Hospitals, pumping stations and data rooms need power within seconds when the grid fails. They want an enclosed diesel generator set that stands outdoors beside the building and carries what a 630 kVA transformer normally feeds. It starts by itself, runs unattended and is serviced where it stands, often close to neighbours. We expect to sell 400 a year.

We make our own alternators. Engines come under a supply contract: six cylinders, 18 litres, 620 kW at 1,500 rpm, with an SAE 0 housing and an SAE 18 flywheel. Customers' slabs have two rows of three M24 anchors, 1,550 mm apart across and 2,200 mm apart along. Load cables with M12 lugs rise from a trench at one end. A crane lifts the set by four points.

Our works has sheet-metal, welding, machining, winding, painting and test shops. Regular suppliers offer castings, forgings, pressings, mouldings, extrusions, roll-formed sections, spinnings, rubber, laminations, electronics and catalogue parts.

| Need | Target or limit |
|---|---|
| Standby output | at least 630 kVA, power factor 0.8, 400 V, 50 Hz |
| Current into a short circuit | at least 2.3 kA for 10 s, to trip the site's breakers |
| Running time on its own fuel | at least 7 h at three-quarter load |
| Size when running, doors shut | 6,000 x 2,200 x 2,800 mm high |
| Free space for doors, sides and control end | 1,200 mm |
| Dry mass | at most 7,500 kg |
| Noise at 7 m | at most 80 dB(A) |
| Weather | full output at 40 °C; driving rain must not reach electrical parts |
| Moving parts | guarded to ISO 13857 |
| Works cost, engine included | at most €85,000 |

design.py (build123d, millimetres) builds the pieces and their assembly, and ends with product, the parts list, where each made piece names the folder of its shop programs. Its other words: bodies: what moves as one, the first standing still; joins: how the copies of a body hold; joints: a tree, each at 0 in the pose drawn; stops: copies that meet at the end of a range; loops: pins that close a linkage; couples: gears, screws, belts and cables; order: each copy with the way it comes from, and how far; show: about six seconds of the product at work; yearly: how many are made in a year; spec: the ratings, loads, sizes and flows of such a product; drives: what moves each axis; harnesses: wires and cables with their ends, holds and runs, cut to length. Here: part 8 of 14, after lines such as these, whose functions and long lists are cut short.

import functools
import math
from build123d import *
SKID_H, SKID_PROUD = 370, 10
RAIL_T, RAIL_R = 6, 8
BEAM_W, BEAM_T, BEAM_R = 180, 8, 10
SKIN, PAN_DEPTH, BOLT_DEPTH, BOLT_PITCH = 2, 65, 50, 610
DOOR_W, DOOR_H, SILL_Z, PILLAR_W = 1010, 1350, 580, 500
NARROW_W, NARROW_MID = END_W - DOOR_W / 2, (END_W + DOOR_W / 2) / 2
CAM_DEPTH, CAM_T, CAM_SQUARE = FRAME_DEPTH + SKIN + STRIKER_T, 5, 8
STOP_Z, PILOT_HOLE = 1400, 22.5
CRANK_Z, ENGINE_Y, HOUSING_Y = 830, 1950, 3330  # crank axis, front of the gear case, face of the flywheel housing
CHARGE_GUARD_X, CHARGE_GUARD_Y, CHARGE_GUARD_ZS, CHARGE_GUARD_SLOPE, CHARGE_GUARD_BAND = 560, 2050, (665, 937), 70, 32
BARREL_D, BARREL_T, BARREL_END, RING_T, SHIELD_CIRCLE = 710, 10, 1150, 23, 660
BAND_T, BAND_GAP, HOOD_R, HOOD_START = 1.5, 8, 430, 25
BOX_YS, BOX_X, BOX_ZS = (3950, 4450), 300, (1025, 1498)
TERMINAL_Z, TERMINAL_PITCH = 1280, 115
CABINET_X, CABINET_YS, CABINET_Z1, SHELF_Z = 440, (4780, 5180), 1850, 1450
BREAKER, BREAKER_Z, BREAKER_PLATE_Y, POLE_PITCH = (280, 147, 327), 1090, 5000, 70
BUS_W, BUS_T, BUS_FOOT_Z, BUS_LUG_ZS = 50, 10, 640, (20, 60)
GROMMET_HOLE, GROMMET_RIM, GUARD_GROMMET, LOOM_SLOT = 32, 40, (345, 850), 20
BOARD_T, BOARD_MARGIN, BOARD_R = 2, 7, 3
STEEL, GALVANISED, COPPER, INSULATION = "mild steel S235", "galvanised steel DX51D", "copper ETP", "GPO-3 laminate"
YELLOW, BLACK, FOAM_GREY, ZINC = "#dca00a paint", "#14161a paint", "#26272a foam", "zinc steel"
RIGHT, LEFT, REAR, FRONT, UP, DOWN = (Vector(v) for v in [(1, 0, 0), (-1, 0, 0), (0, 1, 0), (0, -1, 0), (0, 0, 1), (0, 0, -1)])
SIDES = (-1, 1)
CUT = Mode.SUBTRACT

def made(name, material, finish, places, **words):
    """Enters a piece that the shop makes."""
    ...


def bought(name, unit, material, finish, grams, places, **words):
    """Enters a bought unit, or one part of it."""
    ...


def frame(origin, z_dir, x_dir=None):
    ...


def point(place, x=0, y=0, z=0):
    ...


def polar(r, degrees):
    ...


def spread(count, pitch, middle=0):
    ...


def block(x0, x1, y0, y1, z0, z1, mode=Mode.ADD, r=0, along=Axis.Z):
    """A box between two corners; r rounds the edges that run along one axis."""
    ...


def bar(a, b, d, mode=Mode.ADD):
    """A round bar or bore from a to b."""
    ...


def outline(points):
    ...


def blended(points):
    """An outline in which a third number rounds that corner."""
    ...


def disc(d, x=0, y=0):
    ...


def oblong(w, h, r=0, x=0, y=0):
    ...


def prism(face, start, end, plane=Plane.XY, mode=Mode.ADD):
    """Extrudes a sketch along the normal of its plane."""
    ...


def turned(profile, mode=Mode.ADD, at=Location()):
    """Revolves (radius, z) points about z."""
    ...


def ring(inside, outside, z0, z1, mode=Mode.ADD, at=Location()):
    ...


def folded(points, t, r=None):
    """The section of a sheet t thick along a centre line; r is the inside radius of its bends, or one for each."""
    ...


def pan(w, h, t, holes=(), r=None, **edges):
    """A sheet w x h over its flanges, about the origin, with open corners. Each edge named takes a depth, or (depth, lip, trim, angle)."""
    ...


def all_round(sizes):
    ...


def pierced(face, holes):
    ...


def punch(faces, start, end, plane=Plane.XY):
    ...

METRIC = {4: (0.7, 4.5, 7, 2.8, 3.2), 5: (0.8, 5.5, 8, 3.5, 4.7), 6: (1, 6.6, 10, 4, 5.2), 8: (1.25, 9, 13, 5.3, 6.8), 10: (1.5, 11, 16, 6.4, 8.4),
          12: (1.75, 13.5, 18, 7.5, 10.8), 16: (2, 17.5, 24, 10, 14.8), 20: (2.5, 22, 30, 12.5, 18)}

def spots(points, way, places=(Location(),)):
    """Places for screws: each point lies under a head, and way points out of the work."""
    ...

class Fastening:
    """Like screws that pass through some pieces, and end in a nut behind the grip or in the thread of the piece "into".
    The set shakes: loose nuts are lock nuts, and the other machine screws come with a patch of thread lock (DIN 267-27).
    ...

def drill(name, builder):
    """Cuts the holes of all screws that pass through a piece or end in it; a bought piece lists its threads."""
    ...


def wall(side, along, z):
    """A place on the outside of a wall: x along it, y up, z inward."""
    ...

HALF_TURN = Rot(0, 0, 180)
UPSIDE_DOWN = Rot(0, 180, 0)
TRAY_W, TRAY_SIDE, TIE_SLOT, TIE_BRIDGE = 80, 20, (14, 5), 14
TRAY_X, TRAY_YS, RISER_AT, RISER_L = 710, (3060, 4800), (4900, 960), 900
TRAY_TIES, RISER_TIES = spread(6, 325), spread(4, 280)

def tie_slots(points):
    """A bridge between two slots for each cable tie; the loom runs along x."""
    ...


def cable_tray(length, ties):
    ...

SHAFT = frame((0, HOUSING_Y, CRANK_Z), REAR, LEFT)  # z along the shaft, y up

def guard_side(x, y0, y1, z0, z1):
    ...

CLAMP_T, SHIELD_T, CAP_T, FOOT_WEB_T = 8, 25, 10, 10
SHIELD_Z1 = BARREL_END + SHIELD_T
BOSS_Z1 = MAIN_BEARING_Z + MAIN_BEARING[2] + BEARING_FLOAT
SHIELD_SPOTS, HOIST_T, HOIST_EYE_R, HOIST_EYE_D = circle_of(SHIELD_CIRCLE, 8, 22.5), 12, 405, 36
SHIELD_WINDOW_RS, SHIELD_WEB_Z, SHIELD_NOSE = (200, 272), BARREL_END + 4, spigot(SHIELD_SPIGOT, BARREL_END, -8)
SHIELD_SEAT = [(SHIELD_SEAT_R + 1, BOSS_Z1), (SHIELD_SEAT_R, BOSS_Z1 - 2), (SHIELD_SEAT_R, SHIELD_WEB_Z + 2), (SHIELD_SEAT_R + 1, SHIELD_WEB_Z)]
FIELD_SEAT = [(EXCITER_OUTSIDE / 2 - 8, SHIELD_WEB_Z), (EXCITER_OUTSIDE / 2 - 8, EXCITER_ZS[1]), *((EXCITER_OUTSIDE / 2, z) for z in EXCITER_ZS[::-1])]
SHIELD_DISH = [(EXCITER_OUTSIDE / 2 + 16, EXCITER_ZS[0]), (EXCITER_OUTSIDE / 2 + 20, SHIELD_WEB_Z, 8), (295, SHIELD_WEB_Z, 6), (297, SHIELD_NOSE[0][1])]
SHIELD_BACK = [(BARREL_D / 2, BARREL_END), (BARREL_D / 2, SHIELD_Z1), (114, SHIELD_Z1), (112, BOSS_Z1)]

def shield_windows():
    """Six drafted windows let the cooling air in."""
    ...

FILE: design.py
@made("End shield", "cast iron", YELLOW, [SHAFT])
def make_end_shield():
    """Carries the exciter's field and the bearing. The crankshaft locates the rotor, so the bore goes right through:
    the bearing floats either way against a wave washer, and the shield slides off over it."""
    with BuildPart() as part:
        turned(SHIELD_SEAT + FIELD_SEAT + SHIELD_DISH + SHIELD_NOSE + SHIELD_BACK)
        shield_windows()
        drill("End shield", part)
    return part.part


@made("Lifting lug", STEEL, YELLOW, [SHAFT * Rot(0, 0, s * 45) * Pos(0, 0, SHIELD_Z1) for s in SIDES])
def make_lifting_lug():
    """Both lift the alternator together with the adaptor's eye bolts, or the coupled unit together with the engine's front eye."""
    foot = polar(SHIELD_CIRCLE / 2, 22.5)[0] - 22
    with BuildPart() as part:
        prism(pierced(blended([(-190, foot, 12), (190, foot, 12), (0, HOIST_EYE_R + 65, 45)]), [disc(HOIST_EYE_D, 0, HOIST_EYE_R)]), 0, HOIST_T)
        prism(disc(SHIELD_CIRCLE - 44), 0, HOIST_T, mode=CUT)
        drill("Lifting lug", part)
    return part.part


@made("Bearing cap", STEEL, YELLOW, [SHAFT * Pos(0, 0, BOSS_Z1)])
def make_bearing_cap():
    with BuildPart() as part:
        prism(disc(222), 0, CAP_T)
        drill("Bearing cap", part)
    return part.part


@made("Inlet screen", GALVANISED, YELLOW, [SHAFT * Pos(0, 0, SHIELD_Z1)])
def make_inlet_screen():
    middle, length = sum(SHIELD_WINDOW_RS) / 2, SHIELD_WINDOW_RS[1] - SHIELD_WINDOW_RS[0]
    with BuildPart() as part:
        prism(pierced(disc(610), [disc(232)] + [Rot(0, 0, 4 * k) * oblong(length, 9, x=middle) for k in range(90)]), 0, BAND_T)
        drill("Inlet screen", part)
    return part.part


# ---- Terminal box
BOX_MID, BOX_L, BOX_H = sum(BOX_YS) / 2, BOX_YS[1] - BOX_YS[0], BOX_ZS[1] - BOX_ZS[0]
BOX_FLANGE, BOX_LIP, TERMINAL_RAIL_T = 30, 14, 4
BOX_TUCK_Z, BOX_SEAT_ANGLE, BOX_FOOT = 1080, 52, 35  # each side is tucked in to the barrel, so many degrees off the top, and ends in a foot
BOX_FOOT_ANGLE = 87 - BOX_SEAT_ANGLE  # over the shaft's level: there the foot's middle lies on the barrel
SADDLE_T, SADDLE_H, SADDLE_SCREW_R, SADDLE_ANGLES = 6, 45, BARREL_D / 2 + 30, (22, 36)
BOX_SIDES = [guard_side(s * BOX_X, *BOX_YS, *BOX_ZS) for s in SIDES]
TERMINAL_Y, TERMINAL_BOARD, TERMINAL_BAR = 4110, (540, 120, 20), (100, 170)
TERMINAL_XS = spread(4, TERMINAL_PITCH)
LUG_SPOTS = [(x, 105) for x in spread(2, 50)]  # bar end 100, for one-hole lugs 42 wide: a stator lead goes under each bolt, and a cable on top
TERMINALS = [Pos(x, TERMINAL_Y, TERMINAL_Z) for x in TERMINAL_XS]
TAP_THREAD, TAP_H, TERMINAL_TAP = 8, 50, Pos(32, -25, BUS_T)  # the sensing leads start from fuses that are screwed into the bars

CABLE_Z, CABLE_WINDOW, CABLE_PLATE, CABLE_PLATE_T = 1290, (340, 50), (420, 68), 25
MAIN_CABLE_D, CABLE_XS, CABLE_PLATE_GAP = 26, [x for pole in spread(4, 84) for x in spread(2, 34, pole)], 1
CABLE_PLATES = [frame((0, BOX_YS[1], CABLE_Z), REAR, LEFT), frame((0, CABINET_YS[0], CABLE_Z), FRONT, RIGHT)]
ACCESS_AT, ACCESS = (85, 60), (90, 65)
REGULATOR_AT, REGULATOR_HOLES, SPACER_H = (ACCESS_AT[0], 95), (112, 170), 10
REGULATOR_SPOTS = [(REGULATOR_AT[0] + x, REGULATOR_AT[1] + y) for x in spread(2, REGULATOR_HOLES[0]) for y in spread(2, REGULATOR_HOLES[1])]

BOX_SCREWS = Fastening("Tapping screw 4.8x13", spots([(x, y, 0) for x in spread(2, BOX_L - 36) for y in (-150, 15, 185)], DOWN, BOX_SIDES),
                       ["Box side", "Regulator side"], ["Box front", "Box rear"])
BOX_FOOT_SCREWS = Fastening("Pan screw M5x8", spots([(BARREL_D / 2 + SKIN, 0, y - HOUSING_Y) for y in spread(3, (BOX_L - 36) / 2, BOX_MID)], RIGHT,
                                                    [SHAFT * Rot(0, 0, angle) for angle in (BOX_FOOT_ANGLE, 180 - BOX_FOOT_ANGLE)]), ["Box side", "Regulator side"], ["Barrel"], travel=4)
BARREL_SCREW = Fastening("Pan screw M4x6", spots([(-BARREL_D / 2, 0, 900)], LEFT, [SHAFT]), [], ["Barrel"], travel=4)  # blanks a spare thread in the barrel
SADDLE_SCREWS = Fastening("Pan screw M5x8", spots([(*polar(SADDLE_SCREW_R, 90 + s * angle), BOX_YS[0] - HOUSING_Y) for s in SIDES for angle in SADDLE_ANGLES], DOWN, [SHAFT]),
                          ["Box front"], ["Box saddle"])
LID_SCREWS = Fastening("Tapping screw 4.8x13", spots([(x, y, BOX_ZS[1] + SKIN) for x in spread(2, 400) for y in spread(2, BOX_L - 36, BOX_MID)], UP), ["Box lid"], ["Box front", "Box rear"])
ACCESS_SCREWS = Fastening("Tapping screw 4.8x13", spots([(ACCESS_AT[0] + x, ACCESS_AT[1], -SKIN) for x in spread(2, 62)], DOWN, BOX_SIDES[1:]), ["Access plate"], ["Regulator side"])
SPACER_SCREWS = Fastening("Pan screw M4x6", spots([(*at, 0) for at in REGULATOR_SPOTS], DOWN, BOX_SIDES[1:]), ["Regulator side"], ["Board spacer"], grip=SKIN)
REGULATOR_SCREWS = Fastening("Pan screw M4x6", spots([(*at, SKIN + SPACER_H + BOARD_T) for at in REGULATOR_SPOTS], UP, BOX_SIDES[1:]), ["Regulator board"], ["Board spacer"], grip=BOARD_T)
BOARD_BOLTS = Fastening("Bolt M8x35", spots([(x, y, TERMINAL_Z) for x in spread(2, 500) for y in spread(2, 80, TERMINAL_Y)], UP), ["Terminal board", "Terminal rail"], nut="Nut M8", grip=24)
TERMINAL_BOLTS = Fastening("Bolt M10x45", spots([(0, y, BUS_T) for y in spread(2, 50)], UP, TERMINALS), ["Terminal bar", "Terminal board"], nut="Metal lock nut M10", grip=30)
# Wherever a bolt takes cable lugs it has the length for them, but head and nut are drawn down on the bar
LUG_BOLTS = Fastening("Combi bolt M12x50", spots([(*at, BUS_T) for at in LUG_SPOTS], UP, TERMINALS), ["Terminal bar"], nut="Combi nut M12", grip=BUS_T)
CABLE_PLATE_SCREWS = Fastening("Tapping screw 5.5x38", spots([(x, y, CABLE_PLATE_T) for x in spread(2, CABLE_PLATE[0] - 30) for y in spread(2, CABLE_PLATE[1] / 2)], UP, CABLE_PLATES),
                               ["Cable plate"], ["Box rear", "Cabinet shell"])
CABLE_CLAMP_BOLTS = Fastening("Bolt M8x80", [Pos(0, 0, CABLE_PLATE[1] / 2) * Pos(point(plate, x, 0, CABLE_PLATE_T / 2)) for plate in CABLE_PLATES for x in spread(2, 168)],
                              ["Cable plate"], nut="Nut M8", grip=CABLE_PLATE[1])


@made("Box saddle", STEEL, YELLOW, [SHAFT * Pos(0, 0, BOX_YS[0] - HOUSING_Y + SKIN)])
def make_box_saddle():
    reach = polar(BARREL_D, 90 - SADDLE_ANGLES[-1] - 9)
    with BuildPart() as part:
        ring(BARREL_D, BARREL_D + 2 * SADDLE_H, 0, SADDLE_T)
        prism(outline([(0, 0), reach, (-reach[0], reach[1])]), 0, SADDLE_T, mode=Mode.INTERSECT)
        drill("Box saddle", part)
    return part.part


def box_end(name, holes=(), gap=0):
    """An end wall, cut to the barrel."""
    middle, w = sum(BOX_ZS) / 2, 2 * (BOX_X - SKIN)
    tuck, web = BOX_TUCK_Z - middle, w / 2 - 2 * SKIN
    x, y = polar(BARREL_D / 2, 92 - BOX_SEAT_ANGLE)
    corner = [(w, tuck + 5), (web, tuck + 5), (web, tuck), (x + 6, CRANK_Z + y - middle - 4), (x + 6, -BOX_H), (w, -BOX_H)]
    with BuildPart() as part:
        pan(w, BOX_H, SKIN, holes, left=BOX_FLANGE, right=BOX_FLANGE, top=BOX_FLANGE)
        punch([disc(BARREL_D + 2 * gap, 0, CRANK_Z - middle), *(outline([(s * u, v) for u, v in corner]) for s in SIDES)], 0, BOX_FLANGE)
        drill(name, part)
    return part.part


@made("Box front", GALVANISED, YELLOW, [frame((0, BOX_YS[0], sum(BOX_ZS) / 2), REAR, LEFT)])
def make_box_front():
    return box_end("Box front", gap=SKIN)


@made("Box rear", GALVANISED, YELLOW, [frame((0, BOX_YS[1], sum(BOX_ZS) / 2), FRONT, RIGHT)])
def make_box_rear():
    return box_end("Box rear", [oblong(*CABLE_WINDOW, 10, y=CABLE_Z - sum(BOX_ZS) / 2)])


def box_side(name, holes=()):
    middle, seat = sum(BOX_ZS) / 2, Vector(*polar((BARREL_D + SKIN) / 2, BOX_FOOT_ANGLE))
    foot = [(CRANK_Z + p.Y - middle, BOX_X - p.X) for p in (seat + Vector(*polar(s * BOX_FOOT / 2, BOX_FOOT_ANGLE - 90)) for s in SIDES)]
    with BuildPart() as part:
        prism(folded([(BOX_H / 2, SKIN / 2), (BOX_TUCK_Z - middle, SKIN / 2), *foot], SKIN), -BOX_L / 2, BOX_L / 2, Plane.YZ)
        for opening in holes:
            prism(opening, 0, SKIN, mode=CUT)
        drill(name, part)
    return part.part


@made("Box side", GALVANISED, YELLOW, BOX_SIDES[:1])
def make_box_side():
    return box_side("Box side")


@made("Regulator side", GALVANISED, YELLOW, BOX_SIDES[1:])
def make_regulator_side():
    return box_side("Regulator side", [oblong(40, 40, 5, *ACCESS_AT)])


@made("Access plate", GALVANISED, YELLOW, [BOX_SIDES[1] * Pos(*ACCESS_AT, -SKIN)])
def make_access_plate():
    with BuildPart() as part:
        prism(oblong(*ACCESS, 4), 0, SKIN)
        drill("Access plate", part)
    return part.part


@made("Box lid", GALVANISED, YELLOW, [Pos(0, BOX_MID, BOX_ZS[1] + SKIN) * UPSIDE_DOWN])
def make_box_lid():
    with BuildPart() as part:
        pan(2 * BOX_X + 4 * SKIN, BOX_L + 4 * SKIN, SKIN, **all_round(BOX_LIP))
        drill("Box lid", part)
    return part.part


def bare_board(name, holes):
    with BuildPart() as part:
        prism(oblong(*(pitch + 2 * BOARD_MARGIN for pitch in holes), BOARD_R), 0, BOARD_T)
        drill(name, part)
    return part.part


@made("Regulator board", "FR4", "green", [BOX_SIDES[1] * Pos(*REGULATOR_AT, SKIN + SPACER_H)])
def make_regulator_board():
    return bare_board("Regulator board", REGULATOR_HOLES)


@made("Terminal rail", STEEL, YELLOW, [Pos(x, BOX_MID, TERMINAL_Z - TERMINAL_BOARD[2]) * UPSIDE_DOWN * turn for x, turn in zip(spread(2, 500), (Location(), HALF_TURN))])
def make_terminal_rail():
    with BuildPart() as part:
        pan(44, BOX_L - 2 * SKIN, TERMINAL_RAIL_T, right=40)
        drill("Terminal rail", part)
    return part.part


@made("Terminal board", INSULATION, "#9c3a28 plastic", [Pos(0, TERMINAL_Y, TERMINAL_Z - TERMINAL_BOARD[2])])
def make_terminal_board():
    with BuildPart() as part:
        prism(oblong(*TERMINAL_BOARD[:2], 8), 0, TERMINAL_BOARD[2])
        drill("Terminal board", part)
    return part.part


def tap_seat(place):
    bar(place.position, point(place, z=-BUS_T), TAP_THREAD, CUT)


@made("Terminal bar", COPPER, "tin", TERMINALS)
def make_terminal_bar():
    with BuildPart() as part:
        prism(oblong(*TERMINAL_BAR, y=LUG_SPOTS[0][1] + 20 - TERMINAL_BAR[1] / 2), 0, BUS_T)
        drill("Terminal bar", part)
        tap_seat(TERMINAL_TAP)
    return part.part


def cable_plate_blank():
    block(-CABLE_PLATE[0] / 2, CABLE_PLATE[0] / 2, CABLE_PLATE_GAP / 2, CABLE_PLATE[1] / 2, 0, CABLE_PLATE_T)
    punch([disc(MAIN_CABLE_D, x) for x in CABLE_XS], 0, CABLE_PLATE_T)


@made("Cable plate", INSULATION, "#9c3a28 plastic", [plate * turn for plate in CABLE_PLATES for turn in (HALF_TURN, Location())])
def make_cable_plate():
    """Half a cleat. The cables go through the window with their lugs on; two halves then close it and are bolted tight on them,
    so that no shake reaches the lugs. Not of steel, so that the single cores induce no heat in it."""
    with BuildPart() as part:
        cable_plate_blank()
        drill("Cable plate", part)
    return part.part


def grommet(bore, t):
    r, rim = GROMMET_HOLE / 2, GROMMET_RIM / 2
    with BuildPart() as part:
        turned([(bore / 2, -5), (r - 1, -5), (r + 1.5, 0), (r, 0), (r, t), (rim, t), (rim, t + 4, 3), (bore / 2, t + 4)])
    return part.part


# =====================================================================================================================
# Switch cabinet, behind the control door, and the batteries
# =====================================================================================================================
CABINET_MID, CABINET_DEPTH, CABINET_H = sum(CABINET_YS) / 2, CABINET_YS[1] - CABINET_YS[0], CABINET_Z1 - SKID_H
CABINET_LIP, CABINET_INSIDE = 30, CABINET_X - SKIN
CABINET_FLOOR_Z = SKID_H + SKIN
GLAND_Y, GLAND_WINDOW, GLAND_T = 5010, (520, 180), 5
COVER_Z0 = SKID_H + 10
BREAKER_UNIT = "moulded case circuit breaker, four poles, 1250 A, 415 V, 50 kA, with 24 V shunt trip"
BREAKER_AT = frame((0, BREAKER_PLATE_Y, BREAKER_Z), REAR, LEFT)  # z toward the operator, y up
BREAKER_PLATE_T, BREAKER_NOSE, PAD_Z, PAD_Y = 3, (190, 170), 45, 135
TOGGLE_Z, TOGGLE_THROW = 130, 30
POLE_XS = spread(4, POLE_PITCH)
BUS_Y = BREAKER_PLATE_Y + PAD_Z
INCOMING_TAP = Pos(0, -45, CABLE_Z + BUS_T / 2)
SUPPORT_Z, SUPPORT = 760, (380, 50)
PANEL_ZS = (SHELF_Z + 3, CABINET_Z1)
PANEL_T = 18
PANEL = frame((0, CABINET_YS[1] + PANEL_T, sum(PANEL_ZS) / 2), FRONT, RIGHT)  # z inward
PANEL_W, PANEL_H = 2 * CABINET_X - 50, PANEL_ZS[1] - PANEL_ZS[0]
CONTROLLER_AT, CONTROLLER_CUT, PANEL_STOP_AT, LOCK_X = (-40, 20), (220, 160), (220, 20), PANEL_W / 2 - 30
GEAR_PLATE = frame((0, CABINET_YS[0] + SKIN + 20, (SHELF_Z + CABINET_Z1) / 2), REAR, LEFT)
RAIL_AT, RAIL_L_DIN, RELAY_AT, RELAY_HOLES = (-130, 0), 400, (250, 0), (140, 100)
RELAY_SPOTS = [(RELAY_AT[0] + x, RELAY_AT[1] + y) for x in spread(2, RELAY_HOLES[0]) for y in spread(2, RELAY_HOLES[1])]
STOPS = [PANEL * Pos(*PANEL_STOP_AT, 0), wall("rear", NARROW_MID, STOP_Z)]
GEAR_H, TRUNK_Y, TRUNK_XS = 280, 118, (-345, -160, -50, 70, 140, 355)  # the looms' ties, above and below the rail
SHELF_TOP, SHELF_WAY, SHELF_TIES, LOOM_ENTRY_Z = SHELF_Z + 10, (380, 5040), spread(3, 240, 90), SHELF_Z + 50
HINGE_TIE = (-300, 5040)  # the last tie before the panel door
EARTH_SPACER = (30, 35)  # diameter and length
EARTH_BAR, EARTH_BAR_L = frame((CABINET_INSIDE - EARTH_SPACER[1], 5080, 450), LEFT, UP), 200  # z inward, x up
STOP_TRAVEL = 5
LOCK, LOCK_DEPTH = PANEL * Pos(LOCK_X, 0, 0), PANEL_T + SKIN

CABINET_BOLTS = Fastening("Bolt M10x25", spots([(x, CABINET_YS[0] + 40, CABINET_FLOOR_Z) for x in spread(2, 760)], UP),
                          ["Cabinet floor", "Cabinet beam"], nut="Weld nut M10", grip=SKIN + BEAM_T)
CABINET_REAR_BOLTS = Fastening("Bolt M10x25", spots([(x, CABINET_YS[1] - 35, CABINET_FLOOR_Z) for x in spread(2, 760)], UP),
                               ["Cabinet floor", "Rear member"], nut="Nut M10", grip=SKIN + RAIL_T)
GLAND_SCREWS = Fastening("Tapping screw 5.5x13", spots([(x, y, CABINET_FLOOR_Z + GLAND_T) for x in spread(2, GLAND_WINDOW[0] + 26) for y in spread(2, GLAND_WINDOW[1] - 30, GLAND_Y)], UP),
                         ["Gland plate"], ["Cabinet floor"])
BREAKER_SPOTS, BREAKER_BASE_T = [(x, y) for x in spread(2, 210) for y in spread(2, 200)], 15
BREAKER_BOLTS = Fastening("Bolt M6x25", spots([(*at, BREAKER_BASE_T) for at in BREAKER_SPOTS], UP, [BREAKER_AT]), ["Breaker"], ["Breaker plate"],
                          nut="Clinch nut M6", grip=BREAKER_BASE_T + BREAKER_PLATE_T)
POLE_BOLTS = Fastening("Bolt M10x25", spots([(x + dx, s * PAD_Y, PAD_Z + BUS_T) for x in POLE_XS for dx in spread(2, 25) for s in SIDES], UP, [BREAKER_AT]),
                       ["Incoming bar", "Outgoing bar"], ["Breaker"], grip=BUS_T, patch=False)  # on the breaker's own conical washers, which are not drawn
INCOMING_BOLTS = Fastening("Combi bolt M12x50", spots([(x, BUS_Y - 110, CABLE_Z + BUS_T / 2) for x in POLE_XS], UP), ["Incoming bar"], nut="Combi nut M12", grip=BUS_T)
SUPPORT_BOLTS = Fastening("Bolt M8x30", spots([(x, BUS_Y + BUS_T, SUPPORT_Z) for x in POLE_XS], REAR), ["Outgoing bar"], ["Bar support"])
SUPPORT_FIXING = Fastening("Bolt M6x55", spots([(x, BUS_Y, SUPPORT_Z) for x in spread(2, 340)], REAR), ["Bar support"], ["Breaker plate"],
                           nut="Clinch nut M6", grip=PAD_Z + BREAKER_PLATE_T)
BREAKER_COVER_SCREWS = Fastening("Tapping screw 5.5x13", spots([(s * (CABINET_X - 16), CABINET_YS[1] + SKIN, z) for s in SIDES for z in spread(3, 375, (SILL_Z + SHELF_Z + 40) / 2)], REAR),
                                 ["Breaker cover"], ["Cabinet shell"])
LOCK_SCREW = Fastening("Bolt M6x16", spots([(0, 0, LOCK_DEPTH + CAM_T)], UP, [LOCK]), [], ["Lock knob"], grip=0.3)
CONTROLLER_SCREWS = Fastening("Pan screw M4x6", spots([(x, y, SKIN) for x in spread(2, CONTROLLER_CUT[0] + 14) for y in spread(2, 120)], UP, [PANEL * Pos(*CONTROLLER_AT, 0)]),
                              ["Panel door"], ["Controller"], grip=SKIN, patch=False)  # thread lock would crack the case round its inserts
TOP_SCREWS = Fastening("Tapping screw 4.8x13", [frame((s * CABINET_X, y, CABINET_Z1 - 14), RIGHT * s) for s in SIDES for y in spread(2, 280, CABINET_MID)],
                       ["Cabinet shell"], ["Cabinet top"])
GEAR_SCREWS = Fastening("Tapping screw 4.8x13", spots([(x, y, -18) for x in spread(2, 600) for y in spread(2, GEAR_H + 20)], UP, [GEAR_PLATE]), ["Gear plate"], ["Cabinet shell"])
DIN_SCREWS = Fastening("Tapping screw 4.8x13", spots([(RAIL_AT[0] + x, RAIL_AT[1], 1) for x in spread(2, RAIL_L_DIN - 25)], UP, [GEAR_PLATE]), ["Hat rail"], ["Gear plate"])
RELAY_SPACER_SCREWS = Fastening("Pan screw M4x6", spots([(*at, -SKIN) for at in RELAY_SPOTS], DOWN, [GEAR_PLATE]), ["Gear plate"], ["Board spacer"], grip=SKIN)
RELAY_SCREWS = Fastening("Pan screw M4x6", spots([(*at, SPACER_H + BOARD_T) for at in RELAY_SPOTS], UP, [GEAR_PLATE]), ["Relay board"], ["Board spacer"], grip=BOARD_T)
EARTH_BAR_BOLTS = Fastening("Bolt M12x70", spots([(x, 0, BUS_T) for x in (EARTH_BAR_L - z for z in BUS_LUG_ZS)], UP, [EARTH_BAR]),
                            ["Earth bar", "Cabinet shell"], nut="Metal lock nut M12", grip=BUS_T + EARTH_SPACER[1] + SKIN)
PANEL_BONDS = Fastening("Bolt M6x16", [PANEL * frame((90 - PANEL_W / 2, 35 - PANEL_H / 2, 0), DOWN), GEAR_PLATE * frame((-360, 0, -SKIN), DOWN)],
                        ["Panel door", "Gear plate"], nut="Nut M6", grip=SKIN)


@made("Cabinet shell", GALVANISED, YELLOW, [frame((0, CABINET_YS[0], SKID_H + CABINET_H / 2), REAR, LEFT)])
def make_cabinet_shell():
    side, middle = (CABINET_DEPTH, CABINET_LIP), SKID_H + CABINET_H / 2
    with BuildPart() as part:
        pan(2 * CABINET_X, CABINET_H, SKIN, [oblong(*CABLE_WINDOW, 10, y=CABLE_Z - middle)], left=side, right=side)
        prism(disc(GROMMET_HOLE, LOOM_ENTRY_Z - middle, RISER_AT[0] - CABINET_YS[0]), -CABINET_X, -CABINET_INSIDE, Plane.YZ, CUT)
        drill("Cabinet shell", part)
    return part.part


def cabinet_tray(holes=()):
    """Fits between the shell's back and its lips."""
    pan(2 * CABINET_INSIDE, CABINET_DEPTH - 2 * SKIN, SKIN, holes, **all_round(25))


@made("Cabinet floor", GALVANISED, YELLOW, [Pos(0, CABINET_MID, SKID_H)])
def make_cabinet_floor():
    with BuildPart() as part:
        cabinet_tray([oblong(*GLAND_WINDOW, 10, y=GLAND_Y - CABINET_MID)])
        drill("Cabinet floor", part)
    return part.part


@made("Cabinet shelf", GALVANISED, YELLOW, [Pos(0, CABINET_MID, SHELF_TOP) * UPSIDE_DOWN])
def make_cabinet_shelf():
    ties = tie_slots([(-x, RISER_AT[0] - CABINET_MID) for x in SHELF_TIES])
    ties += [Pos(-HINGE_TIE[0], HINGE_TIE[1] - CABINET_MID) * Rot(0, 0, 90) * slot for slot in tie_slots([(0, 0)])]
    with BuildPart() as part:
        cabinet_tray([disc(GROMMET_HOLE, -SHELF_WAY[0], SHELF_WAY[1] - CABINET_MID), *ties])
    return part.part


@made("Cabinet top", GALVANISED, YELLOW, [Pos(0, CABINET_MID, CABINET_Z1) * UPSIDE_DOWN])
def make_cabinet_top():
    with BuildPart() as part:
        cabinet_tray()
        drill("Cabinet top", part)
    return part.part


@made("Cable riser", GALVANISED, YELLOW, [frame((CABINET_X + TRAY_SIDE, *RISER_AT), LEFT, UP)])
def make_cable_riser():
    return cable_tray(RISER_L, RISER_TIES)


@bought("Loom grommet", "open grommet, hole 32, sheet 2, bore 25", "rubber EPDM", "black rubber", 6,
        [frame((CABINET_INSIDE, RISER_AT[0], LOOM_ENTRY_Z), RIGHT), Pos(*SHELF_WAY, SHELF_TOP - SKIN)])
def make_loom_grommet():
    return grommet(25, SKIN)


@bought("Slit grommet", "slit grommet, hole 32, sheet 2, bore 25", "rubber EPDM", "black rubber", 6, [frame((GUARD_GROMMET[0], CHARGE_GUARD_Y - SKIN, GUARD_GROMMET[1]), REAR, UP)])
def make_slit_grommet():
    """Sprung round the loom and pushed into the charge guard, once that is on."""
    whole = grommet(25, SKIN)
    with BuildPart() as part:
        add(whole)
        block(0, GROMMET_RIM, -0.25, 0.25, -GROMMET_RIM, GROMMET_RIM, CUT)
    return part.part


@made("Earth bar", COPPER, "tin", [EARTH_BAR])
def make_earth_bar():
    with BuildPart() as part:
        prism(pierced(oblong(EARTH_BAR_L, BUS_W, x=EARTH_BAR_L / 2), [disc(METRIC[12][1], x) for x in BUS_LUG_ZS]), 0, BUS_T)  # bar end 50, for M12 lugs
        drill("Earth bar", part)
    return part.part


@made("Earth spacer", COPPER, "tin", [bolt * Pos(0, 0, -BUS_T - EARTH_SPACER[1]) for bolt in EARTH_BAR_BOLTS.places])
def make_earth_spacer():
    """Holds the bar off the wall, so that the lugs' nuts and a spanner have room behind it, and carries the fault current."""
    with BuildPart() as part:
        ring(METRIC[12][1], EARTH_SPACER[0], 0, EARTH_SPACER[1])
    return part.part


@made("Gland plate", "aluminium 5052-H32", "aluminium", [Pos(0, GLAND_Y, CABINET_FLOOR_Z)])
def make_gland_plate():
    """Supplied blank, and drilled on site for the load cables."""
    with BuildPart() as part:
        prism(oblong(GLAND_WINDOW[0] + 50, GLAND_WINDOW[1] + 50, 6), 0, GLAND_T)
        drill("Gland plate", part)
    return part.part


BREAKER_PLATE_ZS = (SUPPORT_Z - 50, BREAKER_Z + 165)


@made("Breaker plate", GALVANISED, YELLOW, [frame((0, BREAKER_PLATE_Y, sum(BREAKER_PLATE_ZS) / 2), FRONT, RIGHT)])
def make_breaker_plate():
    with BuildPart() as part:
        pan(2 * CABINET_INSIDE, BREAKER_PLATE_ZS[1] - BREAKER_PLATE_ZS[0], BREAKER_PLATE_T, **all_round(30))
        drill("Breaker plate", part)
    return part.part


@bought("Breaker", BREAKER_UNIT, "BMC", "#34373b plastic", 17500, [BREAKER_AT])
def make_breaker():
    w, depth, h = BREAKER
    with BuildPart() as part:
        prism(oblong(w + 6, h, 4), 0, depth)
        prism(oblong(*BREAKER_NOSE, 6), depth, CABINET_YS[1] - BREAKER_PLATE_Y + 6)
        punch([oblong(BUS_W + 6, 2 * (h / 2 - PAD_Y + 22), x=x, y=s * h / 2) for x in POLE_XS for s in SIDES], PAD_Z, depth)
        lean = [(Rot(0, 0, -TOGGLE_THROW / 2) * Pos(8, reach)).position for reach in (0, 80)]
        side = [(10, TOGGLE_Z - 14)] + [(p.X, TOGGLE_Z + p.Y) for p in lean]
        prism(outline(side + [(-y, z) for y, z in side[::-1]]), -20.2, 20.2, Plane.YZ, CUT)
        bar((-26, 0, TOGGLE_Z), (26, 0, TOGGLE_Z), 8.1, CUT)
        punch([disc(18, *at) for at in BREAKER_SPOTS], BREAKER_BASE_T, depth)  # wells for the fixing bolts
        drill("Breaker", part)
    return part.part


@bought("Breaker toggle", BREAKER_UNIT, "PA6-GF30 V0", "black plastic", 200, [BREAKER_AT * Pos(0, 0, TOGGLE_Z) * Rot(TOGGLE_THROW / 2, 0, 0)])
def make_breaker_toggle():
    with BuildPart() as part:
        block(-20, 20, -8, 8, 0, 95, r=3)
        bar((-25, 0, 0), (25, 0, 0), 8)
    return part.part


@made("Incoming bar", COPPER, "tin", [Pos(x, BUS_Y, 0) for x in POLE_XS])
def make_incoming_bar():
    with BuildPart() as part:
        prism(folded([(BUS_T / 2, BREAKER_Z + PAD_Y - 15), (BUS_T / 2, CABLE_Z), (-130, CABLE_Z)], BUS_T, 1.5 * BUS_T), -BUS_W / 2, BUS_W / 2, Plane.YZ)
        drill("Incoming bar", part)
        tap_seat(INCOMING_TAP)
    return part.part
